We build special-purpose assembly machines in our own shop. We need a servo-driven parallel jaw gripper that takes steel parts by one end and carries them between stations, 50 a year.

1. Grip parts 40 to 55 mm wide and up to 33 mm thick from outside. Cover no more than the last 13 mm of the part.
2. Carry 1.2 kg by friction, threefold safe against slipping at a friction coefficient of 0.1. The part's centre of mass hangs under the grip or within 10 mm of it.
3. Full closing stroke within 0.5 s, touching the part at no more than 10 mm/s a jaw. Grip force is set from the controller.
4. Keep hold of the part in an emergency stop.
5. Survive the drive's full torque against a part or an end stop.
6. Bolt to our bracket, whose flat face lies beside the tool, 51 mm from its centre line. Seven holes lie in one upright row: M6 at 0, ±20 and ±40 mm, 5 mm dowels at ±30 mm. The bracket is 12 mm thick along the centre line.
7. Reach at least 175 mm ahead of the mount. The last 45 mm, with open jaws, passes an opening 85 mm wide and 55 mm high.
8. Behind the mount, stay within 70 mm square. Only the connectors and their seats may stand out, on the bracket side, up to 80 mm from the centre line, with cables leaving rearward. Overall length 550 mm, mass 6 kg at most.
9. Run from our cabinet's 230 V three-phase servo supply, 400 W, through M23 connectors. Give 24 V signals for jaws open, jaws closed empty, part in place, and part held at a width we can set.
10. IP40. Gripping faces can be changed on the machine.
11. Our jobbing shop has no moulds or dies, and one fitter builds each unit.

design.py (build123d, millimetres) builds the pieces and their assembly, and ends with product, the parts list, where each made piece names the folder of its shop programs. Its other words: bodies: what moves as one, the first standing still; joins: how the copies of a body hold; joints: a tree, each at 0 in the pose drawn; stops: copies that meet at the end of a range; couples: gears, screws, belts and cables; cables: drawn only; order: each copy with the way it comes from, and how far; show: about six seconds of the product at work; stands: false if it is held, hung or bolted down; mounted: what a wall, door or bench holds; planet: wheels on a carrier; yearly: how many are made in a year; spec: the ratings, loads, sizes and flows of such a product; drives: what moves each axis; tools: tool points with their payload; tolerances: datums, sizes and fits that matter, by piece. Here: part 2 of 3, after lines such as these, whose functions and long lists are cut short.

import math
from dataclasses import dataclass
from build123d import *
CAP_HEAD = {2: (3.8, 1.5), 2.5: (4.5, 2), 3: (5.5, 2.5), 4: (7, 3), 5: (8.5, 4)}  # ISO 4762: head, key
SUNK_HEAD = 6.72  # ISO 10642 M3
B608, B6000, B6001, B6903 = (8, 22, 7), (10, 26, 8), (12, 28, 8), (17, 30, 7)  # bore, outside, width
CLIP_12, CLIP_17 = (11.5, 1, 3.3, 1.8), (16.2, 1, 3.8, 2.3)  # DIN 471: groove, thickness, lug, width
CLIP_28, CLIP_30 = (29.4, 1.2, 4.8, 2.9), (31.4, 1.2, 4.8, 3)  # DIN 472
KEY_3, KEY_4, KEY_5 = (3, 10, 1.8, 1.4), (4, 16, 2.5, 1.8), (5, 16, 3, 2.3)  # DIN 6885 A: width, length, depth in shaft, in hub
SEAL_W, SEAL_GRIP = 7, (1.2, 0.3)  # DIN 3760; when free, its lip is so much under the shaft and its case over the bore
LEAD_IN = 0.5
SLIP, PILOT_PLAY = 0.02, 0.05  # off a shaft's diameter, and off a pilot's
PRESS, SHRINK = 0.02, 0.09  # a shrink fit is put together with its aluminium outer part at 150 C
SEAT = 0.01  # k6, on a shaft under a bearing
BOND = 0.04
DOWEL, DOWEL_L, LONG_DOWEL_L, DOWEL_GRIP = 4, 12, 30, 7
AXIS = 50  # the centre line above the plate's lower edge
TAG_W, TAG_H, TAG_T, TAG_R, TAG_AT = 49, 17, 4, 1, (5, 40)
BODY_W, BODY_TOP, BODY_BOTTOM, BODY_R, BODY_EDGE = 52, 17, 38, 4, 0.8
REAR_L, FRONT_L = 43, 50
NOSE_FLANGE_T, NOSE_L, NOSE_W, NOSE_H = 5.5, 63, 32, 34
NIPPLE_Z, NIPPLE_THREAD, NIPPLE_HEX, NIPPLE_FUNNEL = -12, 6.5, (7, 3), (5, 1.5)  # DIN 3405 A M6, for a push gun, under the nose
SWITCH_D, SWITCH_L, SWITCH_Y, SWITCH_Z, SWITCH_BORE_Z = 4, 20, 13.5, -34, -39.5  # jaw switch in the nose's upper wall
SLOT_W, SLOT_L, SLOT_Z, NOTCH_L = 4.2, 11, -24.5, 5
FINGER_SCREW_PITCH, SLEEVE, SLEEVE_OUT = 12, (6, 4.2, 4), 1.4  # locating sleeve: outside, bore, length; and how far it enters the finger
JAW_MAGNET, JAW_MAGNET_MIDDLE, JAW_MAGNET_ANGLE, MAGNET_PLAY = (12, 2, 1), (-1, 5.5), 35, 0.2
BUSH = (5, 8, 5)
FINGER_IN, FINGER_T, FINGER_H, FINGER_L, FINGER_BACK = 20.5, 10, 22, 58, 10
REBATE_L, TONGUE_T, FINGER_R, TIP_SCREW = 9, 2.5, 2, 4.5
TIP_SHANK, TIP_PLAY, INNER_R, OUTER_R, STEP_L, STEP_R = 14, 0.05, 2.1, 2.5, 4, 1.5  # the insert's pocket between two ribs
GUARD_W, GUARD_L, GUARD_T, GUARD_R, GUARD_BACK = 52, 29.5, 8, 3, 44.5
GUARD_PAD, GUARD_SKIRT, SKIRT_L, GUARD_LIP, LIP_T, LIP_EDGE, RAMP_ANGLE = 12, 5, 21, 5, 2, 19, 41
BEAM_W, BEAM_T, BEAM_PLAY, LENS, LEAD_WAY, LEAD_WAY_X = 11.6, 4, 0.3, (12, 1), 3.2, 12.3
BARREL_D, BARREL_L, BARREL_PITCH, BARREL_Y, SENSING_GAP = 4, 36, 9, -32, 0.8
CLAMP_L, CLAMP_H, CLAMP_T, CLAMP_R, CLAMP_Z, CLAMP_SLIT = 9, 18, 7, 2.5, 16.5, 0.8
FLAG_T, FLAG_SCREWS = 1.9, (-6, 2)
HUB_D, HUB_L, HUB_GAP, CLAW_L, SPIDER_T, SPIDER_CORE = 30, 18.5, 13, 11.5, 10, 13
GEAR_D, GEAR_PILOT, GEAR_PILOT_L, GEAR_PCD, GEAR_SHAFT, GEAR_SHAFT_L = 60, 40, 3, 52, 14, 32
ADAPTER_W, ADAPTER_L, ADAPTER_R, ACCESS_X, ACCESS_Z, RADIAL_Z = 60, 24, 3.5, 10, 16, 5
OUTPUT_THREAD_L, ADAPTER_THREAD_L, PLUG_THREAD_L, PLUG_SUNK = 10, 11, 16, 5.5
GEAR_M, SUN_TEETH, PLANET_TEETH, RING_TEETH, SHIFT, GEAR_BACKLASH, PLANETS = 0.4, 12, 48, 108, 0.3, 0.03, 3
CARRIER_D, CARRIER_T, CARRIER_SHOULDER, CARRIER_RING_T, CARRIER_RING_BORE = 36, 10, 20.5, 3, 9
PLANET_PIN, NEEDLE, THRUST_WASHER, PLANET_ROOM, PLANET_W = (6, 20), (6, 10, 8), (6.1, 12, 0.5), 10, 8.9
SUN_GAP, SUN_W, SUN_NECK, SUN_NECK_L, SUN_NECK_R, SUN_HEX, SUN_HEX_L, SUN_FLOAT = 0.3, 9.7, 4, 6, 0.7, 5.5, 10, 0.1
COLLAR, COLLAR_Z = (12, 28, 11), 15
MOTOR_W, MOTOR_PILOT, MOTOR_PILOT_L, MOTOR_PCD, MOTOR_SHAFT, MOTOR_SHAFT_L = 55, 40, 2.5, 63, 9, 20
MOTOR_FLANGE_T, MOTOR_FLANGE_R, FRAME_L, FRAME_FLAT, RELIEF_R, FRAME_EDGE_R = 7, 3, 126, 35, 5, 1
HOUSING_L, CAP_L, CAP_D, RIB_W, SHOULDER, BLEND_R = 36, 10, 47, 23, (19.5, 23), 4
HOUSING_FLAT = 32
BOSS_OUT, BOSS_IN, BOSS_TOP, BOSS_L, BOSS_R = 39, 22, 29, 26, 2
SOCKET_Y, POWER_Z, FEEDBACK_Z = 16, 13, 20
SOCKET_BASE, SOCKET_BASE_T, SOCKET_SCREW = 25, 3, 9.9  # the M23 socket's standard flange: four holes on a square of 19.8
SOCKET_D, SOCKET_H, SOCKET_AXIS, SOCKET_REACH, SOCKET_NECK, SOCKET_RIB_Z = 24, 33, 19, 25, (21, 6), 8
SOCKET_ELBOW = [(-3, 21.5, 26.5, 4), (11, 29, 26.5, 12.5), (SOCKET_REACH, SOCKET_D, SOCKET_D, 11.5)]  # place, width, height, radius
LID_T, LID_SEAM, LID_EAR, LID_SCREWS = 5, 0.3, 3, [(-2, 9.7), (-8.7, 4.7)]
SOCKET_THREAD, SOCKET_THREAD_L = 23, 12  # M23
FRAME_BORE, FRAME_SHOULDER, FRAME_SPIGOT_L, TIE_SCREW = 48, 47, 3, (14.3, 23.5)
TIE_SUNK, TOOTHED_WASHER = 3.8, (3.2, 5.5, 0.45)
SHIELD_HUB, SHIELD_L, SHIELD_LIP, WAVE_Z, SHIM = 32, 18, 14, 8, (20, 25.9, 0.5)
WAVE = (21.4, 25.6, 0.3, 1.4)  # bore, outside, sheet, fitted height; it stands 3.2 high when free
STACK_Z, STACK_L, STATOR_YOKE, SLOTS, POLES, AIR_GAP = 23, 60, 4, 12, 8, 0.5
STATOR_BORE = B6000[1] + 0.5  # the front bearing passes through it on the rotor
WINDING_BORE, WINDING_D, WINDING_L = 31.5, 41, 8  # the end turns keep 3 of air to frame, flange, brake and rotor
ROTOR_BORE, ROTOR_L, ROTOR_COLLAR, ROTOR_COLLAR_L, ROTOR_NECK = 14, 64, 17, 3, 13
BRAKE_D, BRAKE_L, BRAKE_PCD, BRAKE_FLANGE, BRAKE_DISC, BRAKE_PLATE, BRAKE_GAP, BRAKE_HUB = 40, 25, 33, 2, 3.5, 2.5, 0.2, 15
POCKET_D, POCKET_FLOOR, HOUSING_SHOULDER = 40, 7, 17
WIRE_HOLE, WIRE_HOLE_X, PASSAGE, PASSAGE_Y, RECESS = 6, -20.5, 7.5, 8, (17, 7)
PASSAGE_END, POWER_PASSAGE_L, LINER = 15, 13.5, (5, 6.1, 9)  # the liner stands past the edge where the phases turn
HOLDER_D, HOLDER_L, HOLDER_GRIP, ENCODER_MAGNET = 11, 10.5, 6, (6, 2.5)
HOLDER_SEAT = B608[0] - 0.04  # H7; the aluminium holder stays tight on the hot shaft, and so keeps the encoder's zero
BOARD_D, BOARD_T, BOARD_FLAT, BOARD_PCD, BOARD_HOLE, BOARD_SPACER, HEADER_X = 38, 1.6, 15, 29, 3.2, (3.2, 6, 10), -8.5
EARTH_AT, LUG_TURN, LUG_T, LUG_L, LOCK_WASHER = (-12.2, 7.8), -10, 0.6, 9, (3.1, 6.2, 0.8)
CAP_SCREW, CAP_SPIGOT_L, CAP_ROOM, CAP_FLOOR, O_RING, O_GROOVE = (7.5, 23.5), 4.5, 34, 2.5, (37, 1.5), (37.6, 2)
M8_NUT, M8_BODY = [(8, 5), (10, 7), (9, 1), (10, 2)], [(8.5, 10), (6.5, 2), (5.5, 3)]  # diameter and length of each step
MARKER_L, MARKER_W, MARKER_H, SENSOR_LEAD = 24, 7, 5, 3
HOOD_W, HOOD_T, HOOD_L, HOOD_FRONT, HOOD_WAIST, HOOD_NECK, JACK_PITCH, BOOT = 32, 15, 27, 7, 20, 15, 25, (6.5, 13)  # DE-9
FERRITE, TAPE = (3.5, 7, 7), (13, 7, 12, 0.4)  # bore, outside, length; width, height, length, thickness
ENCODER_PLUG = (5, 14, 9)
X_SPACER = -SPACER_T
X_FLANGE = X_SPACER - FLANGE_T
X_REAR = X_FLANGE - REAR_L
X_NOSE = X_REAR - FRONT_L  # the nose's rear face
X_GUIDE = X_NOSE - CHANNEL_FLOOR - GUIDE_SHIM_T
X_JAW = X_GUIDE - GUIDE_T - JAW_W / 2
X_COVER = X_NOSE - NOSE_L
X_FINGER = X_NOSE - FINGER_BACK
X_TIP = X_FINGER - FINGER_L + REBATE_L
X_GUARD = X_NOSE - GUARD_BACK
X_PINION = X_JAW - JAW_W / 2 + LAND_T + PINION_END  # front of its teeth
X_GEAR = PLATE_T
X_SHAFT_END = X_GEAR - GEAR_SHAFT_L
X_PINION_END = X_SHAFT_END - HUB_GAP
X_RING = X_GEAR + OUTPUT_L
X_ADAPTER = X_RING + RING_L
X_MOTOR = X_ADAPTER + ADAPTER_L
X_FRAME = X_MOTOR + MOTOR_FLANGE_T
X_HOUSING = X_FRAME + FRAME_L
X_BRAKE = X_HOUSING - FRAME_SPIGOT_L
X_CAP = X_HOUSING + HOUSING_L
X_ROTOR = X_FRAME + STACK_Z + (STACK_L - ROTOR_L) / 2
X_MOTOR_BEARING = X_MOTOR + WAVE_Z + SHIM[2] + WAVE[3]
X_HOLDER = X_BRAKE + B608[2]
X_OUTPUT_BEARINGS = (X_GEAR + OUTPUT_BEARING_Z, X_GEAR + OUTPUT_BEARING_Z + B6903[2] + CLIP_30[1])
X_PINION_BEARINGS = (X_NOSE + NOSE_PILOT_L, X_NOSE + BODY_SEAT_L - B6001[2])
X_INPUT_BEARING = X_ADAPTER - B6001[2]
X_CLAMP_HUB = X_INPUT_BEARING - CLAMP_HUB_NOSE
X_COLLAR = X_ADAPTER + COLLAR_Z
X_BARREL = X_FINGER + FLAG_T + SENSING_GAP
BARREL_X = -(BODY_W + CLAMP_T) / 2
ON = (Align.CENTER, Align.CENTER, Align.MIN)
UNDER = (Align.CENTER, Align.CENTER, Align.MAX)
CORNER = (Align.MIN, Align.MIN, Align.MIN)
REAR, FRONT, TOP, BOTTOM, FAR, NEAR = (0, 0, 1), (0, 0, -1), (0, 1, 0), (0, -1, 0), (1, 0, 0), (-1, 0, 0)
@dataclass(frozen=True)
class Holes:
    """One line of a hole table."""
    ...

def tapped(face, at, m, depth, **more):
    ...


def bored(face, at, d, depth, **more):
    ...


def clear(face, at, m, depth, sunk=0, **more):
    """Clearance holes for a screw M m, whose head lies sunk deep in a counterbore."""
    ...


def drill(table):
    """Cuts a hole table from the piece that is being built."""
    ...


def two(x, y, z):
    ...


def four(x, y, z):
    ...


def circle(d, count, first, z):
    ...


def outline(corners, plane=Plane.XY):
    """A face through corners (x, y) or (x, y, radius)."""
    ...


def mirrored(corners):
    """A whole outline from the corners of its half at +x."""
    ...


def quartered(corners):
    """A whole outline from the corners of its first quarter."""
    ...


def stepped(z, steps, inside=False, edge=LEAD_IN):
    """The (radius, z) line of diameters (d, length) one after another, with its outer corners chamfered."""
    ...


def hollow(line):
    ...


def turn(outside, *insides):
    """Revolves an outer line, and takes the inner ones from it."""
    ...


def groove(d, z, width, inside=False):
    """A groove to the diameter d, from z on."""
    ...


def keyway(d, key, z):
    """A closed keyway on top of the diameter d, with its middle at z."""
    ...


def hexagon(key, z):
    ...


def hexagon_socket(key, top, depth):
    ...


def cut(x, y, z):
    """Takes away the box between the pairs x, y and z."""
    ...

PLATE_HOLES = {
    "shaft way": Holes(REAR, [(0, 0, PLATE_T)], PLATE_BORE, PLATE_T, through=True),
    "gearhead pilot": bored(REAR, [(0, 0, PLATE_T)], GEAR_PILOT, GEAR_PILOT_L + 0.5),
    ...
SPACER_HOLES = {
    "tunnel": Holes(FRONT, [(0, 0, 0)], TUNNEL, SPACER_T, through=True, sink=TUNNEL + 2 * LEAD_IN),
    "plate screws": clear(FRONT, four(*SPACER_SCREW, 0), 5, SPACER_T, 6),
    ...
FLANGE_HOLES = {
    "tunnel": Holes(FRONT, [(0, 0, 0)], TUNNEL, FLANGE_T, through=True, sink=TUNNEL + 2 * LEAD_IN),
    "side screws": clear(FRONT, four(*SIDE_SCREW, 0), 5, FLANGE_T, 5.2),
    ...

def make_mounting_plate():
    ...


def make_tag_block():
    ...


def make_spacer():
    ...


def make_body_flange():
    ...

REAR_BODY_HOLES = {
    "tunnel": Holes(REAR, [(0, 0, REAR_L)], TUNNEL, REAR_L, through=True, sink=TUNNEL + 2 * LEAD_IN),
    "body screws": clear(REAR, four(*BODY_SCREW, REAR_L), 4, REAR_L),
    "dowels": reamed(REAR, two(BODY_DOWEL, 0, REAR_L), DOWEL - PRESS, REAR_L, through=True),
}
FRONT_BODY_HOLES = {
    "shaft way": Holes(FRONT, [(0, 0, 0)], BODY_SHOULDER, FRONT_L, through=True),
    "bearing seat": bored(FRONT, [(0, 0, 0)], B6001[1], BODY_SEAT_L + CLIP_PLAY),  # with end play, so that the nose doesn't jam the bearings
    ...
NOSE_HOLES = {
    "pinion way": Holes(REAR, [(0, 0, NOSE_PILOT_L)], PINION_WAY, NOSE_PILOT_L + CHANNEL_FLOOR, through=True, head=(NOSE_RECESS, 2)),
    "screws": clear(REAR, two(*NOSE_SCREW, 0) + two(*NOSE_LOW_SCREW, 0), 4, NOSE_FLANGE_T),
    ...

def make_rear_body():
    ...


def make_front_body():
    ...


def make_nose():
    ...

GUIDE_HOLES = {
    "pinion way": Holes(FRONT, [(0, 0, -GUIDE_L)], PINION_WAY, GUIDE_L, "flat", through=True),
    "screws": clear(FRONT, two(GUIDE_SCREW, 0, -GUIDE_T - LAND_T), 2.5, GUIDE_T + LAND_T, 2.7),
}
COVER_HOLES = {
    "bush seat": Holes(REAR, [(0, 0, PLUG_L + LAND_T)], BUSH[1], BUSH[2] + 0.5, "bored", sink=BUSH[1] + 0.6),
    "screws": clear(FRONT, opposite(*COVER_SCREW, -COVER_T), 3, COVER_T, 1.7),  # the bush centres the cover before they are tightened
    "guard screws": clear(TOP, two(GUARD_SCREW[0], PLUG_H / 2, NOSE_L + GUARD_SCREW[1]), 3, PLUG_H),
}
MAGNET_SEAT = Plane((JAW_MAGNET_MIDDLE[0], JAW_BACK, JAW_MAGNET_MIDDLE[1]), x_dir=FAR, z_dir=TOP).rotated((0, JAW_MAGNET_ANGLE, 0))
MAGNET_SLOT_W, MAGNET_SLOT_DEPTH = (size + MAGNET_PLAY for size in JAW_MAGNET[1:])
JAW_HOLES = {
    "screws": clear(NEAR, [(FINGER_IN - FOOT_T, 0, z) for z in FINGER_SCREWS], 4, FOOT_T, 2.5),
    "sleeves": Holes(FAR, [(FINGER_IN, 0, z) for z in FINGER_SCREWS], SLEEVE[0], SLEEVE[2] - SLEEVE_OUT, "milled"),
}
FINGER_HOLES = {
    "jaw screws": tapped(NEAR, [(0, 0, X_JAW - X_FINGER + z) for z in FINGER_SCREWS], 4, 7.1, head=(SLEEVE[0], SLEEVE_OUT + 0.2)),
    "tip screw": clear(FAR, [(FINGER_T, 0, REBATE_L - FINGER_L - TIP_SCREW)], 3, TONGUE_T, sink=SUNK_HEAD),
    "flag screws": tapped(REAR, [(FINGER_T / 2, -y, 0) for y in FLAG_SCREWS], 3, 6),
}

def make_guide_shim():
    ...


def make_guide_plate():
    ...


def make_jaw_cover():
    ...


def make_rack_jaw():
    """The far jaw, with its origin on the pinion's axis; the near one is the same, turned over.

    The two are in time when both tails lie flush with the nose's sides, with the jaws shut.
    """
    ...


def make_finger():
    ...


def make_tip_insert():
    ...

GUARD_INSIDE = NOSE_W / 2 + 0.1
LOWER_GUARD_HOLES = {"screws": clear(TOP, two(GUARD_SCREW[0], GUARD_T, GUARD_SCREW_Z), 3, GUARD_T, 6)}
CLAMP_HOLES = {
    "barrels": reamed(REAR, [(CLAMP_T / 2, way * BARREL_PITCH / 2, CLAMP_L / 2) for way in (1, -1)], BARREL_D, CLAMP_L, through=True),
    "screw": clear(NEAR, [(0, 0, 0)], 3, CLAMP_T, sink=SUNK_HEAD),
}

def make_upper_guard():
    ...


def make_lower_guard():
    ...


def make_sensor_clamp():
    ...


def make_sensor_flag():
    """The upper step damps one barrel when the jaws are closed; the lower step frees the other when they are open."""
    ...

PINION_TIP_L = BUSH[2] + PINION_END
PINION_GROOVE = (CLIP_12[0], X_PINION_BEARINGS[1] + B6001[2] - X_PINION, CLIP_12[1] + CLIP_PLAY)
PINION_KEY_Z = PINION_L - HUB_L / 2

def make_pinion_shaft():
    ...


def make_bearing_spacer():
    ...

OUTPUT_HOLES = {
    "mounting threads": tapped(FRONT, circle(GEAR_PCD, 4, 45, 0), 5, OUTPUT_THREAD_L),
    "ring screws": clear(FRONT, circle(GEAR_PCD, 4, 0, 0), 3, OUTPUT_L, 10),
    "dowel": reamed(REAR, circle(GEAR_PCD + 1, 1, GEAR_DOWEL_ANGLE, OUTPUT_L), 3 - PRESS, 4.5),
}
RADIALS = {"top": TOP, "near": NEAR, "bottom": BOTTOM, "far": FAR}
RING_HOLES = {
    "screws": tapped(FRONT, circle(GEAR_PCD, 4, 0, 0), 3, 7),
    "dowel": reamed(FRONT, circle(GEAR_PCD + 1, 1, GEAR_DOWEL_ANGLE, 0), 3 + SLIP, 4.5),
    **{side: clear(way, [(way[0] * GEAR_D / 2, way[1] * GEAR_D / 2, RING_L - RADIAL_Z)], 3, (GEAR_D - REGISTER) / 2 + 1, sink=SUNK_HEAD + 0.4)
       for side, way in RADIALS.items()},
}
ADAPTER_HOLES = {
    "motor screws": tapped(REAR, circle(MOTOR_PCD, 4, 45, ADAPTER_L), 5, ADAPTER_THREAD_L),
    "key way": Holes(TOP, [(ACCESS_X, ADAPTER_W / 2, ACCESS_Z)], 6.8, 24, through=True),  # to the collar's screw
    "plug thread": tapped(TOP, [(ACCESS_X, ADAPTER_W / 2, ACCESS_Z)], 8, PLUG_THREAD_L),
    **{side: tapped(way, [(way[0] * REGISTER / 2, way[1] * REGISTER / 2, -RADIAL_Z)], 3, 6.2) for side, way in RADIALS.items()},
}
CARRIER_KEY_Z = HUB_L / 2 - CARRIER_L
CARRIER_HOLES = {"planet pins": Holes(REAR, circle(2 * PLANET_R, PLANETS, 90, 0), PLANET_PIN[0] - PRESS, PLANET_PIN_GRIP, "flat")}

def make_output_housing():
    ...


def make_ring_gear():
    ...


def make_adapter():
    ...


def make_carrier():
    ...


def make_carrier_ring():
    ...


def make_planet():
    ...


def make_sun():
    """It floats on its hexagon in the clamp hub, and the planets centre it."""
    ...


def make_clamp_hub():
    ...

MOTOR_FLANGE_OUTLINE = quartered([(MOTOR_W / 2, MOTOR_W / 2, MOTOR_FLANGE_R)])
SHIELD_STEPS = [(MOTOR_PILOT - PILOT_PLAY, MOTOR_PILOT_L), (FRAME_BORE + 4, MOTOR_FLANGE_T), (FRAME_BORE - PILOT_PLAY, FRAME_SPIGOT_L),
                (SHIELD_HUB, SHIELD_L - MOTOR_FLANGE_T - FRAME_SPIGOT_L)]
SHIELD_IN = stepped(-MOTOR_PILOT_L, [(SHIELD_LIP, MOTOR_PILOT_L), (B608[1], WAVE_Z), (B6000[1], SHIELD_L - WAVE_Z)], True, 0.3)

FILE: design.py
MOTOR_FLANGE_HOLES = {
    "mounting holes": clear(FRONT, circle(MOTOR_PCD, 4, 45, 0), 5, MOTOR_FLANGE_T),
    "frame screws": clear(FRONT, four(*TIE_SCREW, 0), 3, MOTOR_FLANGE_T, TIE_SUNK),
}
FRAME_OUTLINE = quartered([(MOTOR_W / 2, FRAME_FLAT / 2, FRAME_EDGE_R), (FRAME_FLAT / 2, FRAME_FLAT / 2, RELIEF_R),
                           (FRAME_FLAT / 2, MOTOR_W / 2, FRAME_EDGE_R)])
FRAME_IN = stepped(0, [(FRAME_BORE, FRAME_SPIGOT_L + 1), (FRAME_SHOULDER, STACK_Z - FRAME_SPIGOT_L - 1), (FRAME_BORE, FRAME_L - STACK_Z)], True, 0.3)
FRAME_HOLES = {
    "flange screws": tapped(FRONT, four(*TIE_SCREW, 0), 3, 10),
    "housing screws": tapped(REAR, four(*TIE_SCREW[::-1], FRAME_L), 3, 9),
}
HOUSING_OUTLINE = quartered([(MOTOR_W / 2, HOUSING_FLAT / 2), SHOULDER, (RIB_W / 2, SHOULDER[1], BLEND_R), (RIB_W / 2, MOTOR_W / 2)])
BOSS_OUTLINE = [(-BOSS_OUT, 0), (-MOTOR_W / 2, 0, BLEND_R), (-MOTOR_W / 2, -2 * BLEND_R), (-RIB_W, -2 * BLEND_R), (-RIB_W, 0),
                (BLEND_R + 1 - BOSS_IN, 0), (BLEND_R + 1 - BOSS_IN, SHOULDER[1]), (-BOSS_IN, SHOULDER[1], BLEND_R),
                (-BOSS_IN, BOSS_TOP, BOSS_R - 0.5), (-BOSS_OUT, BOSS_TOP)]
BOSS_OUTLINES = [[(x, way * y, *radius) for x, y, *radius in BOSS_OUTLINE] for way in (-1, 1)]  # lower, upper
SOCKETS = [(-BOSS_OUT, -SOCKET_Y, POWER_Z), (-BOSS_OUT, SOCKET_Y, FEEDBACK_Z)]
POWER_PASSAGE = Plane((-BOSS_OUT, -PASSAGE_Y, POWER_Z), x_dir=REAR, z_dir=NEAR)
HOUSING_HOLES = {
    "shaft way": Holes(FRONT, [(0, 0, -FRAME_SPIGOT_L)], HOUSING_SHOULDER, FRAME_SPIGOT_L + POCKET_FLOOR, through=True),
    "bearing seat": bored(FRONT, [(0, 0, -FRAME_SPIGOT_L)], B608[1], B608[2]),
    "encoder room": bored(REAR, [(0, 0, HOUSING_L)], POCKET_D, HOUSING_L - POCKET_FLOOR),
    "brake screws": tapped(FRONT, circle(BRAKE_PCD, 3, 90, -FRAME_SPIGOT_L), 3, 6.5),
    "power wire way": Holes(FRONT, [(WIRE_HOLE_X, -PASSAGE_Y, -FRAME_SPIGOT_L)], WIRE_HOLE, FRAME_SPIGOT_L + POWER_Z, "flat"),
    "signal wire way": Holes(FRONT, [(WIRE_HOLE_X, PASSAGE_Y, -FRAME_SPIGOT_L)], WIRE_HOLE, FRAME_SPIGOT_L + FEEDBACK_Z + 1, "flat"),
    "frame screws": clear(REAR, four(*TIE_SCREW[::-1], HOUSING_L), 3, HOUSING_L, TIE_SUNK),
    "cover screws": tapped(REAR, four(*CAP_SCREW, HOUSING_L), 3, 7),
    "board screws": tapped(REAR, circle(BOARD_PCD, 3, 0, POCKET_FLOOR), 3, 6),
    "earth screw": tapped(REAR, [(*EARTH_AT, POCKET_FLOOR)], 3, 6.5),
    "socket recesses": Holes(NEAR, SOCKETS, RECESS[0], RECESS[1], "flat"),
    "signal passage": Holes(NEAR, [(-BOSS_OUT, PASSAGE_Y, FEEDBACK_Z)], PASSAGE, BOSS_OUT - PASSAGE_END, "flat"),
    "socket screws": tapped(NEAR, [(x, y + u, z + v) for x, y, z in SOCKETS for u, v, _ in four(SOCKET_SCREW, SOCKET_SCREW, 0)], 2.5, 7),
}
CAP_SPIGOT = stepped(-CAP_SPIGOT_L, [(POCKET_D - 3 * PILOT_PLAY, CAP_SPIGOT_L + 1)], edge=0.3)
CAP_IN = stepped(-CAP_SPIGOT_L, [(CAP_ROOM, CAP_SPIGOT_L + CAP_L - CAP_FLOOR)], True, 0.3)[:2] + [(CAP_ROOM / 2, CAP_L - CAP_FLOOR)]
CAP_GROOVE = (O_GROOVE[0], -(CAP_SPIGOT_L + O_GROOVE[1]) / 2, O_GROOVE[1])
CAP_HOLES = {"screws": clear(REAR, four(*CAP_SCREW, CAP_L), 3, CAP_L, 3.3)}
X_SHAFT = X_MOTOR - MOTOR_SHAFT_L
SHAFT_STATIONS = [(MOTOR_SHAFT - SLIP, X_MOTOR), (B6000[0] + SEAT, X_MOTOR_BEARING + B6000[2]), (ROTOR_NECK, X_ROTOR - ROTOR_COLLAR_L),
                  (ROTOR_COLLAR, X_ROTOR), (ROTOR_BORE - BOND, X_ROTOR + ROTOR_L), (B6000[0] - SLIP, X_BRAKE),
                  (B608[0] + SEAT / 2, X_HOLDER + HOLDER_GRIP)]  # each diameter, and where it ends
SHAFT_STEPS = [(d, end - start) for (d, end), start in zip(SHAFT_STATIONS, [X_SHAFT] + [end for _, end in SHAFT_STATIONS])]
BRAKE_KEY_Z = X_BRAKE - BRAKE_FLANGE - KEY_3[1] / 2 - X_SHAFT
HOLDER_OUT = stepped(0, [(HOLDER_D, HOLDER_L)], edge=0.3)
HOLDER_BORE = stepped(0, [(HOLDER_SEAT, HOLDER_GRIP + 0.8)], True, 0.3)[:2] + [(HOLDER_SEAT / 2, HOLDER_GRIP + 0.8)]
HOLDER_CUP = [((ENCODER_MAGNET[0] + BOND) / 2, HOLDER_L - ENCODER_MAGNET[1])] + stepped(0, [(ENCODER_MAGNET[0] + BOND, HOLDER_L)], True, 0.3)[2:]
BOARD_HOLES = {"screws": Holes(REAR, circle(BOARD_PCD, 3, 0, BOARD_T), BOARD_HOLE, BOARD_T, through=True)}


def make_motor_flange():
    with BuildPart() as flange:
        extrude(outline(MOTOR_FLANGE_OUTLINE), MOTOR_FLANGE_T, dir=REAR)
        turn(stepped(-MOTOR_PILOT_L, SHIELD_STEPS), SHIELD_IN)
        drill(MOTOR_FLANGE_HOLES)
    return flange.part


def make_motor_frame():
    with BuildPart() as frame:
        extrude(outline(FRAME_OUTLINE), FRAME_L, dir=REAR)
        hollow(FRAME_IN)
        drill(FRAME_HOLES)
    return frame.part


def make_rear_housing():
    with BuildPart() as housing:
        extrude(outline(HOUSING_OUTLINE), HOUSING_L, dir=REAR)
        for corners, (_, _, z) in zip(BOSS_OUTLINES, SOCKETS):
            extrude(outline(corners, Plane.XY.offset(z)), BOSS_L / 2, both=True)
        Cylinder((FRAME_BORE - PILOT_PLAY) / 2, FRAME_SPIGOT_L, align=UNDER)
        chamfer(housing.edges().sort_by(Axis.Z)[0], LEAD_IN)
        drill(HOUSING_HOLES)
        with BuildSketch(POWER_PASSAGE):
            SlotOverall(POWER_PASSAGE_L, PASSAGE)  # room for the phases to bend
        extrude(amount=PASSAGE_END - BOSS_OUT, mode=Mode.SUBTRACT)
    return housing.part


def cap_outline():
    with BuildSketch() as face:
        Circle(CAP_D / 2)
        Rectangle(RIB_W, MOTOR_W)
        fillet(face.vertices().filter_by(lambda v: 1 < abs(v.Y) < CAP_D / 2), BLEND_R)
    return face.sketch


def make_encoder_cover():
    with BuildPart() as cover:
        extrude(cap_outline(), CAP_L)
        turn(CAP_SPIGOT, CAP_IN)
        groove(*CAP_GROOVE)
        drill(CAP_HOLES)
    return cover.part


def make_motor_shaft():
    with BuildPart() as shaft:
        turn(stepped(0, SHAFT_STEPS, edge=0.4))
        keyway(B6000[0], KEY_3, BRAKE_KEY_Z)
    return shaft.part


def make_magnet_holder():
    with BuildPart() as holder:
        turn(HOLDER_OUT, HOLDER_BORE, HOLDER_CUP)
    return holder.part


def make_encoder_board():
    """Its chips lie on the underside and face the magnet; the header and the programming pads are on top."""
    with BuildPart() as board:
        Cylinder(BOARD_D / 2, BOARD_T, align=ON)
        cut((-BOARD_D, -BOARD_FLAT), (-BOARD_D, BOARD_D), (0, BOARD_T))  # the leads pass here
        drill(BOARD_HOLES)
    return board.part


# ---- Bought parts
def shank(m, length):
    return [(0.38 * m, -length), (m / 2, 0.12 * m - length)]


def make_cap_screw(m, length):
    head, key = CAP_HEAD[m]
    with BuildPart() as screw:
        turn([*shank(m, length), (m / 2, 0), (head / 2, 0), (head / 2, 0.9 * m), (head / 2 - 0.1 * m, m)])
        hexagon_socket(key, m, 0.55 * m)
    return screw.part


def make_countersunk_screw(length):
    with BuildPart() as screw:
        turn([*shank(3, length), (1.5, 1.5 - SUNK_HEAD / 2), (SUNK_HEAD / 2, 0)])
        hexagon_socket(2, 0, 1.3)
    return screw.part


def make_button_screw(m, length):
    with BuildPart() as screw:
        turn([*shank(m, length), (m / 2, 0), (0.95 * m, 0), (0.95 * m, 0.08 * m), (0.86 * m, 0.22 * m), (0.39 * m, 0.55 * m)])
        hexagon_socket((m + 1) / 2, 0.55 * m, m / 3)
    return screw.part


def make_set_screw(m, length):
    with BuildPart() as screw:
        turn([*shank(m, length), (m / 2, 0)])
        hexagon_socket(m / 2, 0, 2)
    return screw.part


def make_grease_nipple():
    (key, high), (mouth, deep) = NIPPLE_HEX, NIPPLE_FUNNEL
    with BuildPart() as nipple:
        extrude(hexagon(key, 0), high)
        turn([*shank(6, NIPPLE_THREAD), (3, 0)], [(1.25, -NIPPLE_THREAD), (1.25, 0)], [(1, high - deep), (mouth / 2, high)])
    return nipple.part


def make_jaw_magnet():
    with BuildPart() as magnet:
        Box(*JAW_MAGNET, align=ON)
    return magnet.part


def make_pin(d, length, edge=0.3):
    with BuildPart() as pin:
        turn(stepped(0, [(d, length)], edge=edge))
    return pin.part


def make_ring(bore, outside, length, edge=0.0):
    with BuildPart() as ring:
        turn(stepped(0, [(outside, length)], edge=edge), stepped(0, [(bore, length)], True, edge))
    return ring.part


def make_bearing(bore, outside, width):
    """Inner and outer ring; the outer one includes the seals and the balls, which run in the inner one's groove."""
    land, ball = bore + 0.32 * (outside - bore), 0.26 * (outside - bore)
    rings = []
    for inner, outer, play, mode in ((bore, land, 0.02, Mode.SUBTRACT), (land + 0.4, outside, 0, Mode.ADD)):
        with BuildPart() as ring:
            add(make_ring(inner, outer, width, 0.3))
            with Locations((0, 0, width / 2)):
                Torus((bore + outside) / 4, ball / 2 + play, mode=mode)
        rings.append(ring.part)
    return rings


def make_key(key):
    with BuildPart() as part:
        with BuildSketch(Plane((0, 0, 0), x_dir=REAR, z_dir=TOP)):
            SlotOverall(key[1], key[0])
        extrude(amount=key[0])
        chamfer(part.faces().filter_by(Axis.Y).edges(), 0.2)
    return part.part


def make_circlip(clip, inside=False):
    """As it sits in its groove, open toward -Y."""
    seat, thick, lug, wide = clip
    way = -1 if inside else 1
    with BuildPart() as ring:
        with BuildSketch():
            Circle(seat / 2 + max(way * lug, 0))
            Circle(seat / 2 + min(way * lug, 0), mode=Mode.SUBTRACT)
            with BuildSketch(mode=Mode.SUBTRACT):  # between the lugs it narrows toward its ends
                Circle(seat if way > 0 else seat / 2 - 0.8 * wide)
                if way > 0:
                    with Locations((0, 0.2 * wide)):
                        Circle(seat / 2 + 0.8 * wide, mode=Mode.SUBTRACT)
                Rectangle(lug + 6.5, seat, align=(Align.CENTER, Align.MAX), mode=Mode.SUBTRACT)
            Rectangle(lug, seat, align=(Align.CENTER, Align.MAX), mode=Mode.SUBTRACT)
            eye = lug / 2 + 1.7
            with Locations(*[(x, -math.sqrt((seat + way * lug) ** 2 / 4 - eye ** 2)) for x in (-eye, eye)]):
                Circle(0.85, mode=Mode.SUBTRACT)  # for the pliers
        extrude(amount=thick)
    return ring.part


def make_shaft_seal(d, outside):
    r, room = d / 2, (outside - d) / 2
    case = [(0.93, 0), (1, 0.1), (1, 0.9), (0.93, 1), (0.76, 1), (0.72, 0.95), (0.72, 0.28)]
    lip = [(0.3, 0.28), (0.25, 0.42), (0.3, 0.56), (0.4, 0.62), (0.36, 0.88), (0.3, 0.95), (0.23, 0.95), (0, 0.72), (0.2, 0.28), (0.22, 0)]
    with BuildPart() as seal:
        revolve(outline([(r + a * room, b * SEAL_W) for a, b in case] + [(r + a * SEAL_W, b * SEAL_W) for a, b in lip], Plane.XZ), Axis.Z)
    return seal.part


def make_wave_washer():
    bore, outside, thick, high = WAVE
    wave = lambda d: Edge.make_spline([(x, y, (high - thick) / 2 * (1 + math.cos(3 * math.atan2(y, x)))) for x, y, _ in circle(d, 36, 0, 0)],
                                      periodic=True)
    with BuildPart() as washer:
        extrude(Face.make_surface_from_curves(wave(bore), wave(outside)), amount=thick, dir=REAR)
    return washer.part


def make_o_ring():
    with BuildPart() as ring:
        Torus((O_GROOVE[0] + O_RING[1]) / 2, O_RING[1] / 2)
    return ring.part


def make_needle_cup():
    bore, outside, width = NEEDLE
    with BuildPart() as cup:
        turn(stepped(0, [(outside, width)], edge=0.3), stepped(0, [(bore + 0.6, 0.5), (outside - 1, width - 1), (bore + 0.6, 0.5)], True, 0))
    return cup.part


def make_needles():
    bore, outside, width = NEEDLE
    needle = (outside - 1 - bore) / 2
    with BuildPart() as needles:
        with Locations((0, 0, width / 2)):
            Cylinder(bore / 2 + 0.75 * needle, width - 1.2)  # cage
            Cylinder(bore / 2 + 0.3 * needle, width, mode=Mode.SUBTRACT)
            with PolarLocations((bore + needle) / 2, 12):
                Cylinder(needle / 2 - 0.01, width - 2.2)
    return needles.part


def claws(first, count, inner, outer, angle):
    """Sectors of a ring, for the coupling's claws and its spider's arms."""
    with BuildSketch() as sectors:
        with PolarLocations(0, count, first):
            Polygon((0, 0), *[(outer, way * outer * math.tan(math.radians(angle / 2))) for way in (-1, 1)], align=None)
        Circle(outer / 2, mode=Mode.INTERSECT)
        Circle(inner / 2, mode=Mode.SUBTRACT)
    return sectors.sketch


def make_coupling_hub(bore, key, first):
    """Its claws point to +Z; the set screw faces the key."""
    with BuildPart() as hub:
        turn(stepped(-HUB_L, [(HUB_D, HUB_L + 1)])[:2] + [(HUB_D / 2, 0)], stepped(-HUB_L, [(bore, HUB_L)], True))
        extrude(claws(first, 2, GEAR_SHAFT + 1, HUB_D, 56), CLAW_L, dir=REAR)
        cut((-key[0] / 2, key[0] / 2), (0, bore / 2 + key[3]), (-HUB_L, 0))
        drill({"set screw": tapped(BOTTOM, [(0, -HUB_D / 2, -HUB_L / 2)], 4, HUB_D / 2, through=True)})
    return hub.part


def make_spider():
    with BuildPart() as spider:
        Cylinder(HUB_D / 2 - 0.3, SPIDER_T, align=ON)
        extrude(claws(0, 4, SPIDER_CORE + 1.5, HUB_D, 56), SPIDER_T, dir=REAR, mode=Mode.SUBTRACT)
        Cylinder(3.5, SPIDER_T, align=ON, mode=Mode.SUBTRACT)
        with Locations(*circle(HUB_D - 6, 4, 45, SPIDER_T / 2)):
            Cylinder(1.2, HUB_GAP)  # pips that space the hubs
    return spider.part


COLLAR_SEAT, COLLAR_SLIT = 3, 1.5


def make_clamp_collar():
    bore, outside, width = COLLAR
    with BuildPart() as collar:
        turn(stepped(-width / 2, [(outside, width)]), stepped(-width / 2, [(bore, width)], True, 0.3))
        cut((0, outside), (-COLLAR_SLIT / 2, COLLAR_SLIT / 2), (-width, width))
        drill({"head": clear(TOP, [(ACCESS_X, outside / 2, 0)], 4, outside / 2, head=(7.4, outside / 2 - COLLAR_SEAT)),
               "thread": tapped(TOP, [(ACCESS_X, 0, 0)], 4, outside / 2, through=True)})
    return collar.part


def make_stator_stack():
    with BuildPart() as stack:
        with BuildSketch():
            Circle((FRAME_BORE + SHRINK) / 2)
            Circle(STATOR_BORE / 2, mode=Mode.SUBTRACT)
            with PolarLocations(STATOR_BORE / 2, SLOTS):
                Rectangle(3, 1.5, mode=Mode.SUBTRACT)  # slot mouths
            add(stator_slots(), mode=Mode.SUBTRACT)
        extrude(amount=STACK_L)
    return stack.part


def stator_slots():
    inner, outer = STATOR_BORE / 2 + 1.2, FRAME_BORE / 2 - STATOR_YOKE
    with BuildSketch() as slots:
        with PolarLocations(0, SLOTS):
            Polygon((inner, -2), (outer, -3.7), (outer, 3.7), (inner, 2), align=None)
    return slots.sketch


def make_stator_windings():
    with BuildPart() as windings:
        extrude(stator_slots(), STACK_L, dir=REAR)
        for z in (-WINDING_L, STACK_L):
            inner, outer = WINDING_BORE / 2, WINDING_D / 2
            near, far = (z + WINDING_L, z) if z < 0 else (z, z + WINDING_L)
            revolve(outline([(inner, near), (outer, near), (outer, far, 2), (inner, far, 2)], Plane.XZ), Axis.Z)
    return windings.part


def make_magnet_sleeve():
    with BuildPart() as sleeve:
        turn(stepped(0, [(STATOR_BORE - 2 * AIR_GAP, ROTOR_L)]), stepped(0, [(ROTOR_BORE, ROTOR_L)], True))
        with PolarLocations(STATOR_BORE / 2 - AIR_GAP, POLES):
            Box(4, 0.8, ROTOR_L, align=ON, mode=Mode.SUBTRACT)  # between the magnets
    return sleeve.part


BRAKE_COIL_Z = BRAKE_FLANGE + BRAKE_DISC + BRAKE_PLATE + BRAKE_GAP
BRAKE_HOLES = {"screws": Holes(FRONT, circle(BRAKE_PCD, 3, 90, -BRAKE_L), 3.2, BRAKE_L, through=True)}


def make_brake_body():
    """It bolts on with the face z = 0 and lies toward -Z; it is drawn released."""
    with BuildPart() as body:
        turn(stepped(-BRAKE_L, [(BRAKE_D, BRAKE_L - BRAKE_COIL_Z)]))
        Cylinder(BRAKE_D / 2, BRAKE_FLANGE, align=UNDER)
        with Locations(*circle(BRAKE_PCD, 3, 90, 0)):
            Cylinder(2.5, BRAKE_COIL_Z + 1, align=UNDER)  # spacer sleeves
        Cylinder(BRAKE_HUB / 2 + 1, BRAKE_L, align=UNDER, mode=Mode.SUBTRACT)
        drill(BRAKE_HOLES)
    return body.part


def make_brake_armature():
    with BuildPart() as plate:
        with BuildSketch(Plane.XY.offset(-BRAKE_FLANGE - BRAKE_DISC - BRAKE_GAP)):
            Circle(BRAKE_D / 2 - 0.3)
            Circle(BRAKE_HUB / 2 + 1, mode=Mode.SUBTRACT)
            with PolarLocations(BRAKE_PCD / 2, 3, 90):
                Circle(2.55, mode=Mode.SUBTRACT)
        extrude(amount=-BRAKE_PLATE)
    return plate.part


def make_brake_disc():
    with BuildPart() as disc:
        with Locations((0, 0, -BRAKE_FLANGE - BRAKE_GAP / 2)):
            Cylinder(BRAKE_PCD / 2 - 3, BRAKE_DISC, align=UNDER)
            Cylinder(BRAKE_HUB / 2, KEY_3[1], align=UNDER)
        Cylinder(B6000[0] / 2, BRAKE_L, align=UNDER, mode=Mode.SUBTRACT)
        cut((-KEY_3[0] / 2, KEY_3[0] / 2), (0, B6000[0] / 2 + KEY_3[3]), (-BRAKE_L, 0))
    return disc.part


SOCKET_HOLES = {"screws": clear(REAR, four(SOCKET_SCREW, SOCKET_SCREW, SOCKET_BASE_T), 2.5, SOCKET_BASE_T)}


def make_socket_flange():
    with BuildPart() as flange:
        with BuildSketch():
            RectangleRounded(SOCKET_BASE, SOCKET_BASE, 2.5)
        extrude(amount=SOCKET_BASE_T)
        Cylinder(SOCKET_NECK[0] / 2, SOCKET_NECK[1], align=ON)
        drill(SOCKET_HOLES)
    return flange.part


def socket_column(inset=0):
    """Round, with two flat ribs that take the lid's screws."""
    with BuildSketch() as column:
        Circle((SOCKET_D - 1) / 2 - inset)
        for x, y in LID_SCREWS:
            with Locations((x, 0)):
                RectangleRounded(2 * (LID_EAR - inset), 2 * (y + LID_EAR - inset), LID_EAR / 2)
    return column.sketch


def make_socket_housing():
    """Angled M23 socket, which swivels on its flange: the column stands along Z and the barrel points to +X."""
    across = lambda x: Plane((x, 0, SOCKET_AXIS), x_dir=TOP, z_dir=FAR)
    screws = Holes(REAR, [(x, way * y, SOCKET_H) for x, y in LID_SCREWS for way in (1, -1)], 1.6 * LID_EAR, 2.5, "flat")
    with BuildPart() as socket:
        for x, width, height, radius in SOCKET_ELBOW:
            with BuildSketch(across(x)):
                with Locations((0, (height - SOCKET_D) / 5)):
                    RectangleRounded(width, height, radius)
        loft(ruled=True)
        with Locations((0, 0, SOCKET_NECK[1])):
            Cylinder(SOCKET_NECK[0] / 2, SOCKET_AXIS, align=ON)
        extrude(Pos(0, 0, SOCKET_RIB_Z) * socket_column(), SOCKET_H - LID_T - LID_SEAM - SOCKET_RIB_Z)
        extrude(Pos(0, 0, SOCKET_H - LID_T) * socket_column(LID_SEAM), -LID_SEAM)
        extrude(Pos(0, 0, SOCKET_H - LID_T) * socket_column(), LID_T)
        drill({"lid screws": screws})
        with Locations(*[(x, y, z - screws.depth) for x, y, z in screws.at]):
            add(make_cap_screw(2, 4))
    return socket.part


def make_socket_thread(pins):
    with BuildPart() as ring:
        turn(stepped(0, [(SOCKET_THREAD, SOCKET_THREAD_L)]))
        with Locations((0, 0, 1)):
            Cylinder(SOCKET_THREAD / 2 - 1.8, SOCKET_THREAD_L, align=ON, mode=Mode.SUBTRACT)
            with PolarLocations(6.5, pins):
                Cylinder(0.5, SOCKET_THREAD_L - 3, align=ON)
    return ring.part


def make_lock_washer():
    """DIN 127 B, pressed flat."""
    with BuildPart() as washer:
        add(make_ring(*LOCK_WASHER))
        cut((0, LOCK_WASHER[1]), (-0.2, 0.2), (0, LOCK_WASHER[2]))
    return washer.part


def make_earth_lug():
    with BuildPart() as lug:
        Cylinder(3, LUG_T, align=ON)
        Box(2.8, LUG_L, LUG_T, align=(Align.CENTER, Align.MAX, Align.MIN))
        with Locations(Plane((0, -LUG_L, 1.4), z_dir=TOP)):
            Cylinder(1.4, 4.5, align=ON)  # crimp
        Cylinder(1.6, LUG_T, align=ON, mode=Mode.SUBTRACT)
    return lug.part


BEAM_X, BEAM_Z = (1 - GUARD_W / 2, GUARD_INSIDE - BEAM_PLAY), (BEAM_PLAY - BEAM_W - GUARD_PAD, -GUARD_PAD - BEAM_PLAY)


def make_beam_sensor():
    """One side of the flat light beam, in the guard's coordinates. It lies under the ramp's toe, with its lens ahead of the jaw cover."""
    with BuildPart() as sensor:
        with Locations((BEAM_X[0], BEAM_PLAY, BEAM_Z[0])):
            Box(BEAM_X[1] - BEAM_X[0], BEAM_T - BEAM_PLAY, BEAM_Z[1] - BEAM_Z[0], align=CORNER)
        fillet(sensor.edges().filter_by(Axis.Y), INNER_R)
        with Locations((0, BEAM_PLAY, BEAM_Z[0] + BEAM_PLAY + LENS[1] / 2)):
            Box(LENS[0], 2 * BEAM_PLAY, LENS[1], mode=Mode.SUBTRACT)
    return sensor.part


SWITCH_SCREW_Z = SLOT_Z - SWITCH_Z + 1


def make_jaw_switch():
    """Its screw bears on the floor of the bore and jacks it against the roof."""
    with BuildPart() as switch:
        turn(stepped(0, [(SWITCH_D, SWITCH_L)], edge=0.3))
        cut((-SWITCH_D, SWITCH_D), (1.5, SWITCH_D), (SWITCH_SCREW_Z - 2.2, SWITCH_SCREW_Z + 2.2))
        drill({"screw": tapped(TOP, [(0, SWITCH_D / 2, SWITCH_SCREW_Z)], 2, SWITCH_D, through=True)})
    return switch.part


def make_barrel_sensor():
    return make_pin(BARREL_D, BARREL_L)

def make_m8_nut():
    """M8 plug, from its tip toward its lead."""
    with BuildPart() as nut:
        turn(stepped(0, M8_NUT, edge=0.4), stepped(0, [(6.2, 6)], True, 0))
        with PolarLocations(1.7, 3):
            Cylinder(0.5, 6, align=ON)
    return nut.part


def make_m8_body():
    with BuildPart() as body:
        turn(stepped(sum(length for _, length in M8_NUT), M8_BODY))
    return body.part


def make_marker():
    with BuildPart() as marker:
        with BuildSketch():
            RectangleRounded(MARKER_W, MARKER_H, 1.5)
            Circle(SENSOR_LEAD / 2, mode=Mode.SUBTRACT)
        extrude(amount=MARKER_L)
    return marker.part


def make_tape_wrap():
    width, height, length, thick = TAPE
    with BuildPart() as tape:
        with BuildSketch():
            SlotOverall(width, height)
            SlotOverall(width - 2 * thick, height - 2 * thick, mode=Mode.SUBTRACT)
        extrude(amount=length)
    return tape.part


def make_d_plug():
    """DE-9 plug in a die-cast hood; the hood's face lies at z = 0 and its lead leaves toward -Z."""
    half = [(HOOD_W / 2, 0), (HOOD_W / 2, -HOOD_FRONT), (HOOD_WAIST / 2, -HOOD_FRONT), (HOOD_WAIST / 2, 5 - HOOD_L), (HOOD_NECK / 2, -HOOD_L)]
    with BuildPart() as plug:
        extrude(outline(mirrored(half), Plane.XZ), HOOD_T / 2, both=True)
        chamfer(plug.faces().filter_by(Axis.Y).edges(), 0.7)
        extrude(outline([(-8.6, 4.1, 2.5), (8.6, 4.1, 2.5), (7.3, -4.1, 2.5), (-7.3, -4.1, 2.5)][::-1]), 5.5, dir=REAR)  # D shell
        extrude(outline([(-8.1, 3.6, 2), (8.1, 3.6, 2), (6.9, -3.6, 2), (-6.9, -3.6, 2)][::-1], Plane.XY.offset(0.5)), 5, dir=REAR,
                mode=Mode.SUBTRACT)
        with Locations(*[(2.77 * k / 2, 1.42 * (-1) ** k, 0) for k in range(-4, 5)]):
            Cylinder(0.5, 5, align=ON)
        with Locations(*two(JACK_PITCH / 2, 0, 4)):  # jack screws
            Cylinder(1.4, HOOD_L - 6, align=UNDER)
        with BuildSketch(*[Plane(p) for p in two(JACK_PITCH / 2, 0, -HOOD_FRONT - 7)]):
            RegularPolygon(2.9, 6)
        extrude(amount=HOOD_FRONT + 4 - HOOD_L)
        cut((-HOOD_W, HOOD_W), (-0.4, 0.4), (-HOOD_L - 3, -HOOD_L - 2))  # their slots
        for z in range(3):  # grip
            cut((-3.5, 3.5), (HOOD_T / 2 - 0.5, HOOD_T), (2 + 2.2 * z - HOOD_L, 3 + 2.2 * z - HOOD_L))
        screws = Holes(TOP, two(6.5, HOOD_T / 2, 5.5 - HOOD_L), 4, 0.8, "flat")
        drill({"hood screws": screws, "rivets": Holes(TOP, two(7, HOOD_T / 2, -11), 2.4, 1, "flat")})
        with Locations(*[Plane(p, z_dir=TOP) for p in screws.at]):
            Cylinder(screws.d / 2 - 0.3, screws.depth, align=UNDER)  # cross heads
            with PolarLocations(0, 2, angular_range=180):
                Box(2.2, 0.5, 0.6, align=UNDER, mode=Mode.SUBTRACT)
    return plug.part


def make_d_boot():
    with BuildPart() as boot:
        turn([(BOOT[0] / 2 - 1, -HOOD_L - BOOT[1]), (BOOT[0] / 2, -HOOD_L)])
    return boot.part


def make_encoder_plug():
    with BuildPart() as plug:
        Box(*ENCODER_PLUG, align=ON)
        cut((ENCODER_PLUG[0] / 2 - 0.6, ENCODER_PLUG[0]), (-2, 2), (2, ENCODER_PLUG[2]))  # its key
    return plug.part


# ---- Places
def at(x, y=0, z=0, roll=0):
    """The place of a piece whose origin lies at the station x, y and z off the centre line."""
    return Location(Plane((x, y, AXIS + z), x_dir=(0, 1, 0), z_dir=(1, 0, 0))) * Rot(0, 0, roll)


def seats(place, holes, out=0):
    """The places of screws or pins in holes of the piece at that place: on the counterbore's floor, and out above it."""
    return [place * Location(Plane(p, z_dir=holes.face)) * Pos(0, 0, out - holes.head[1]) for p in holes.at]


def lying(origin, heading, pitch):
    """The place of a loose part whose Z points along a heading from +x, and down by a pitch."""
    return Pos(origin) * Rot(0, 0, heading) * Rot(0, pitch, 0) * at(0, 0, -AXIS)


def point(place, *p):
    return [round(v, 3) for v in (place * Pos(*p)).position]


SIDES = (0, 180)  # far, then near; upper, then lower
JAW_AT = [at(X_JAW, roll=a) for a in SIDES]
FINGER_AT = [at(X_FINGER, roll=a) * Pos(FINGER_IN, 0, 0) for a in SIDES]
TIP_AT = [at(X_TIP, roll=a) * Pos(FINGER_IN + FINGER_T - TONGUE_T, 0, 0) for a in SIDES]
GUARD_AT = [at(X_GUARD, roll=a) * Pos(0, NOSE_H / 2, 0) for a in SIDES]
FLAG_AT = at(X_FINGER + FLAG_T, -FINGER_IN) * Rot(0, 180, 0)
CLAMP_AT = at(X_NOSE + CLAMP_Z, -BODY_W / 2 - CLAMP_T, BARREL_Y)
BARREL_AT = [at(X_BARREL, BARREL_X, BARREL_Y + way * BARREL_PITCH / 2) for way in (1, -1)]
SWITCH_AT = at(X_NOSE + SWITCH_Z, 0, SWITCH_Y + 0.05)
PLANET_AT = [at(X_RING, y, z) for y, z, _ in CARRIER_HOLES["planet pins"].at]
HUB_AT = [at(X_SHAFT_END) * Rot(0, 180, 0), at(X_PINION_END)]
SOCKET_AT = [at(X_HOUSING) * Location(Plane(p, x_dir=REAR, z_dir=NEAR)) for p in SOCKETS]
LUG_AT = at(X_HOUSING + POCKET_FLOOR, *EARTH_AT, LUG_TURN)
M8_AT = [lying((-53, -49, 15), -10, 19), lying((-49, -66, 16), 8, 12)]
MARKER_AT = [lying((-88, -30, 22), -11, 12), lying((-88, -30, 13), -11, 7)]
D_PLUG_AT = lying((-122, -66, 7.5), -7, 19)
FERRITE_AT = lying((-167, -50, 6), -25, -10)
TAPE_AT = lying((-195, -39, 3.5), -15, 0)

if __name__ == "__main__":
    inner_608, outer_608 = make_bearing(*B608)
    inner_6000, outer_6000 = make_bearing(*B6000)
    inner_6001, outer_6001 = make_bearing(*B6001)
    inner_6903, outer_6903 = make_bearing(*B6903)
    screw = {size: make_cap_screw(*size) for size in [(2, 4), (2.5, 8), (3, 6), (3, 12), (3, 16), (3, 30), (3, 40), (4, 10), (4, 12),
                                                      (4, 60), (5, 12), (5, 16), (5, 20)]}
    button = {size: make_button_screw(*size) for size in [(3, 6), (3, 10), (4, 10)]}
    sunk_6, sunk_12, set_screw = make_countersunk_screw(6), make_countersunk_screw(12), make_set_screw(4, 5)
    long_dowel, dowel = make_pin(DOWEL, LONG_DOWEL_L), make_pin(DOWEL, DOWEL_L)
    planet_pin, toothed_washer = make_pin(*PLANET_PIN), make_ring(*TOOTHED_WASHER)
    jaw, finger, tip, planet = make_rack_jaw(), make_finger(), make_tip_insert(), make_planet()
    sleeve = make_ring(SLEEVE[1], SLEEVE[0], SLEEVE[2], 0.3)
    cup, needles, thrust_washer = make_needle_cup(), make_needles(), make_ring(*THRUST_WASHER)
    clip_12, board_spacer = make_circlip(CLIP_12), make_ring(*BOARD_SPACER)
    socket, socket_flange, beam, barrel = make_socket_housing(), make_socket_flange(), make_beam_sensor(), make_barrel_sensor()
    flange_ties, housing_ties = seats(at(X_MOTOR), MOTOR_FLANGE_HOLES["frame screws"]), seats(at(X_HOUSING), HOUSING_HOLES["frame screws"])
    on_washer = Pos(0, 0, TOOTHED_WASHER[2])
    socket_mouth = Location(Plane((SOCKET_REACH, 0, SOCKET_AXIS), z_dir=FAR))
    body_dowels = [p for out in (-DOWEL_GRIP, DOWEL_GRIP - DOWEL_L - REAR_L) for p in seats(at(X_REAR), REAR_BODY_HOLES["dowels"], out)]
    set_screws = [hub * Location(Plane((0, (SLIP - d) / 2 - 5, -HUB_L / 2), z_dir=BOTTOM)) for hub, d in zip(HUB_AT, (GEAR_SHAFT, B6001[0]))]
    assembly = Compound(children=[
        at(0) * make_mounting_plate(),  # Mounting plate-1
        at(-TAG_T, *TAG_AT) * make_tag_block(),  # Tag block-1
        at(X_SPACER) * make_spacer(),  # Spacer-1
        at(X_FLANGE) * make_body_flange(),  # Body flange-1
        at(X_REAR) * make_rear_body(),  # Rear body-1
        at(X_NOSE) * make_front_body(),  # Front body-1
        at(X_NOSE) * make_nose(),  # Nose-1
        *[p * screw[5, 12] for p in seats(at(0), PLATE_HOLES["gearhead screws"])],  # Gearhead screw
        *[p * screw[5, 20] for p in seats(at(X_SPACER), SPACER_HOLES["plate screws"])],  # Spacer screw
        *[p * screw[5, 16] for p in seats(at(X_FLANGE), FLANGE_HOLES["side screws"])],  # Flange side screw
        *[p * screw[4, 12] for p in seats(at(X_FLANGE), FLANGE_HOLES["top screws"])],  # Flange top screw
        *[p * screw[4, 60] for p in seats(at(X_FLANGE), FLANGE_HOLES["body screws"])],  # Body screw
        *[p * long_dowel for p in seats(at(0), PLATE_HOLES["dowels"], -LONG_DOWEL_L - 2)],  # Stack dowel
        *[p * dowel for p in body_dowels],  # Body dowel
        seats(at(X_NOSE), FRONT_BODY_HOLES["nose dowel"], -DOWEL_GRIP)[0] * dowel,  # Body dowel-5
        *[p * screw[4, 10] for p in seats(at(X_NOSE), FRONT_BODY_HOLES["upper nose screws"], NOSE_FLANGE_T)],  # Upper nose screw
        *[p * screw[4, 12] for p in seats(at(X_NOSE), FRONT_BODY_HOLES["lower nose screws"], NOSE_FLANGE_T)],  # Lower nose screw
        seats(at(X_NOSE), NOSE_HOLES["grease nipple"])[0] * make_grease_nipple(),  # Grease nipple-1
        at(X_GUIDE) * make_guide_shim(),  # Guide shim-1
        at(X_GUIDE) * make_guide_plate(),  # Guide plate-1
        *[p * screw[2.5, 8] for p in seats(at(X_GUIDE), GUIDE_HOLES["screws"])],  # Guide screw
        at(X_COVER) * make_jaw_cover(),  # Jaw cover-1
        at(X_PINION - PINION_TIP_L - 0.5) * make_ring(BUSH[0], BUSH[1] + PRESS, BUSH[2], 0.3),  # Pinion bush-1
        *[p * button[3, 10] for p in seats(at(X_COVER), COVER_HOLES["screws"])],  # Cover screw
        *[p * jaw for p in JAW_AT],  # Rack jaw
        *[p * finger for p in FINGER_AT],  # Finger
        *[p * tip for p in TIP_AT],  # Tip insert
        *[p * sleeve for place in JAW_AT for p in seats(place, JAW_HOLES["sleeves"], SLEEVE_OUT - SLEEVE[2])],  # Locating sleeve
        *[p * button[4, 10] for place in JAW_AT for p in seats(place, JAW_HOLES["screws"])],  # Finger screw
        *[p * sunk_6 for place in FINGER_AT for p in seats(place, FINGER_HOLES["tip screw"])],  # Tip screw
        JAW_AT[0] * Location(MAGNET_SEAT.offset(-MAGNET_SLOT_DEPTH)) * make_jaw_magnet(),  # Jaw magnet-1
        FLAG_AT * make_sensor_flag(),  # Sensor flag-1
        *[p * button[3, 6] for p in seats(FINGER_AT[1], FINGER_HOLES["flag screws"], FLAG_T)],  # Flag screw
        GUARD_AT[0] * make_upper_guard(),  # Upper guard-1
        GUARD_AT[1] * make_lower_guard(),  # Lower guard-1
        *[p * screw[3, 40] for p in seats(GUARD_AT[1], LOWER_GUARD_HOLES["screws"])],  # Guard screw
        GUARD_AT[0] * beam,  # Beam emitter-1
        GUARD_AT[1] * beam,  # Beam receiver-1
        SWITCH_AT * make_jaw_switch(),  # Jaw switch-1
        SWITCH_AT * Location(Plane((0, 4 - SWITCH_D / 2 - 0.1, SWITCH_SCREW_Z), z_dir=TOP)) * screw[2, 4],  # Switch screw-1
        CLAMP_AT * make_sensor_clamp(),  # Sensor clamp-1
        seats(CLAMP_AT, CLAMP_HOLES["screw"])[0] * sunk_12,  # Clamp screw-1
        *[p * barrel for p in BARREL_AT],  # Proximity sensor
        at(X_PINION) * make_pinion_shaft(),  # Pinion shaft-1
        *[at(x) * inner_6001 for x in X_PINION_BEARINGS],  # Pinion bearing inner
        *[at(x) * outer_6001 for x in X_PINION_BEARINGS],  # Pinion bearing outer
        at(X_PINION_BEARINGS[0] + B6001[2]) * make_bearing_spacer(),  # Bearing spacer-1
        at(X_PINION + PINION_GROOVE[1]) * clip_12,  # Shaft circlip 12-1
        at(X_PINION + PINION_KEY_Z, 0, B6001[0] / 2 - KEY_4[2]) * make_key(KEY_4),  # Pinion key-1
        HUB_AT[0] * make_coupling_hub(GEAR_SHAFT, KEY_5, 0),  # Gearhead hub-1
        HUB_AT[1] * make_coupling_hub(B6001[0], KEY_4, 90),  # Pinion hub-1
        at(X_PINION_END + (HUB_GAP - SPIDER_T) / 2) * make_spider(),  # Coupling spider-1
        *[p * set_screw for p in set_screws],  # Hub set screw
        at(X_GEAR) * make_output_housing(),  # Output housing-1
        at(X_RING) * make_ring_gear(),  # Ring gear-1
        at(X_ADAPTER) * make_adapter(),  # Adapter-1
        *[p * screw[3, 30] for p in seats(at(X_GEAR), OUTPUT_HOLES["ring screws"])],  # Ring screw
        seats(at(X_GEAR), OUTPUT_HOLES["dowel"], -4.5)[0] * make_pin(3, 8),  # Ring dowel-1
        *[seats(at(X_RING), RING_HOLES[side], -0.2)[0] * sunk_12 for side in RADIALS],  # Radial screw
        at(X_GEAR - GEAR_PILOT_L) * make_shaft_seal(B6903[0] - SEAL_GRIP[0], B6903[1] + SEAL_GRIP[1]),  # Output seal-1
        *[at(x) * inner_6903 for x in X_OUTPUT_BEARINGS],  # Output bearing inner
        *[at(x) * outer_6903 for x in X_OUTPUT_BEARINGS],  # Output bearing outer
        at(X_OUTPUT_BEARINGS[0] + B6903[2]) * make_circlip(CLIP_30, True),  # Bore circlip 30-1
        at(X_OUTPUT_BEARINGS[0] - CLIP_17[1]) * make_circlip(CLIP_17),  # Shaft circlip 17-1
        at(X_RING) * make_carrier(),  # Carrier-1
        at(X_RING + CARRIER_KEY_Z, 0, GEAR_SHAFT / 2 - KEY_5[2]) * make_key(KEY_5),  # Output key-1
        *[p * Pos(0, 0, PLANET_ROOM + CARRIER_RING_T - PLANET_PIN[1]) * planet_pin for p in PLANET_AT],  # Planet pin
        *[p * Pos(0, 0, z) * thrust_washer for z in (0, PLANET_ROOM - THRUST_WASHER[2]) for p in PLANET_AT],  # Thrust washer
        *[p * Pos(0, 0, (PLANET_ROOM - PLANET_W) / 2) * Rot(0, 0, 180 / PLANET_TEETH) * planet for p in PLANET_AT],  # Planet
        *[p * Pos(0, 0, (PLANET_ROOM - NEEDLE[2]) / 2) * cup for p in PLANET_AT],  # Needle cup
        *[p * Pos(0, 0, (PLANET_ROOM - NEEDLE[2]) / 2) * needles for p in PLANET_AT],  # Needle cage
        at(X_RING + PLANET_ROOM) * make_carrier_ring(),  # Carrier ring-1
        at(X_RING + SUN_GAP) * make_sun(),  # Sun-1
        at(X_CLAMP_HUB) * make_clamp_hub(),  # Clamp hub-1
        at(X_INPUT_BEARING) * inner_6001,  # Input bearing inner-1
        at(X_INPUT_BEARING) * outer_6001,  # Input bearing outer-1
        at(X_INPUT_BEARING - CLIP_12[1]) * clip_12,  # Input circlip-1
        at(X_INPUT_BEARING - CLIP_28[1]) * make_circlip(CLIP_28, True),  # Bore circlip 28-1
        at(X_COLLAR) * make_clamp_collar(),  # Clamp collar-1
        at(X_COLLAR) * Location(Plane((ACCESS_X, COLLAR_SEAT, 0), z_dir=TOP)) * screw[4, 10],  # Collar screw-1
        seats(at(X_ADAPTER), ADAPTER_HOLES["plug thread"], -PLUG_SUNK)[0] * make_set_screw(8, 8),  # Adapter plug-1
        at(X_MOTOR) * make_motor_flange(),  # Motor flange-1
        at(X_FRAME) * make_motor_frame(),  # Motor frame-1
        at(X_HOUSING) * make_rear_housing(),  # Rear housing-1
        at(X_CAP) * make_encoder_cover(),  # Encoder cover-1
        *[p * screw[5, 16] for p in seats(at(X_ADAPTER), ADAPTER_HOLES["motor screws"], MOTOR_FLANGE_T)],  # Motor screw
        *[p * toothed_washer for p in flange_ties + housing_ties],  # Bonding washer
        *[p * screw[3, 12] for p in [tie * on_washer for tie in flange_ties] + seats(at(X_CAP), CAP_HOLES["screws"])],  # End screw
        *[p * on_washer * screw[3, 40] for p in housing_ties],  # Housing screw
        at(X_HOUSING, WIRE_HOLE_X, -PASSAGE_Y) * make_ring(*LINER, 0.2),  # Phase liner-1
        at(X_CAP - CAP_SPIGOT_L / 2) * make_o_ring(),  # Cover seal-1
        at(X_MOTOR) * make_shaft_seal(B6000[0], B608[1]),  # Motor seal-1
        at(X_MOTOR + WAVE_Z) * make_ring(*SHIM),  # Bearing shim-1
        at(X_MOTOR + WAVE_Z + SHIM[2]) * make_wave_washer(),  # Wave washer-1
        at(X_MOTOR_BEARING) * inner_6000,  # Front bearing inner-1
        at(X_MOTOR_BEARING) * outer_6000,  # Front bearing outer-1
        at(X_BRAKE) * inner_608,  # Rear bearing inner-1
        at(X_BRAKE) * outer_608,  # Rear bearing outer-1
        at(X_FRAME + STACK_Z) * make_stator_stack(),  # Stator stack-1
        at(X_FRAME + STACK_Z) * make_stator_windings(),  # Stator windings-1
        at(X_ROTOR) * make_magnet_sleeve(),  # Magnet sleeve-1
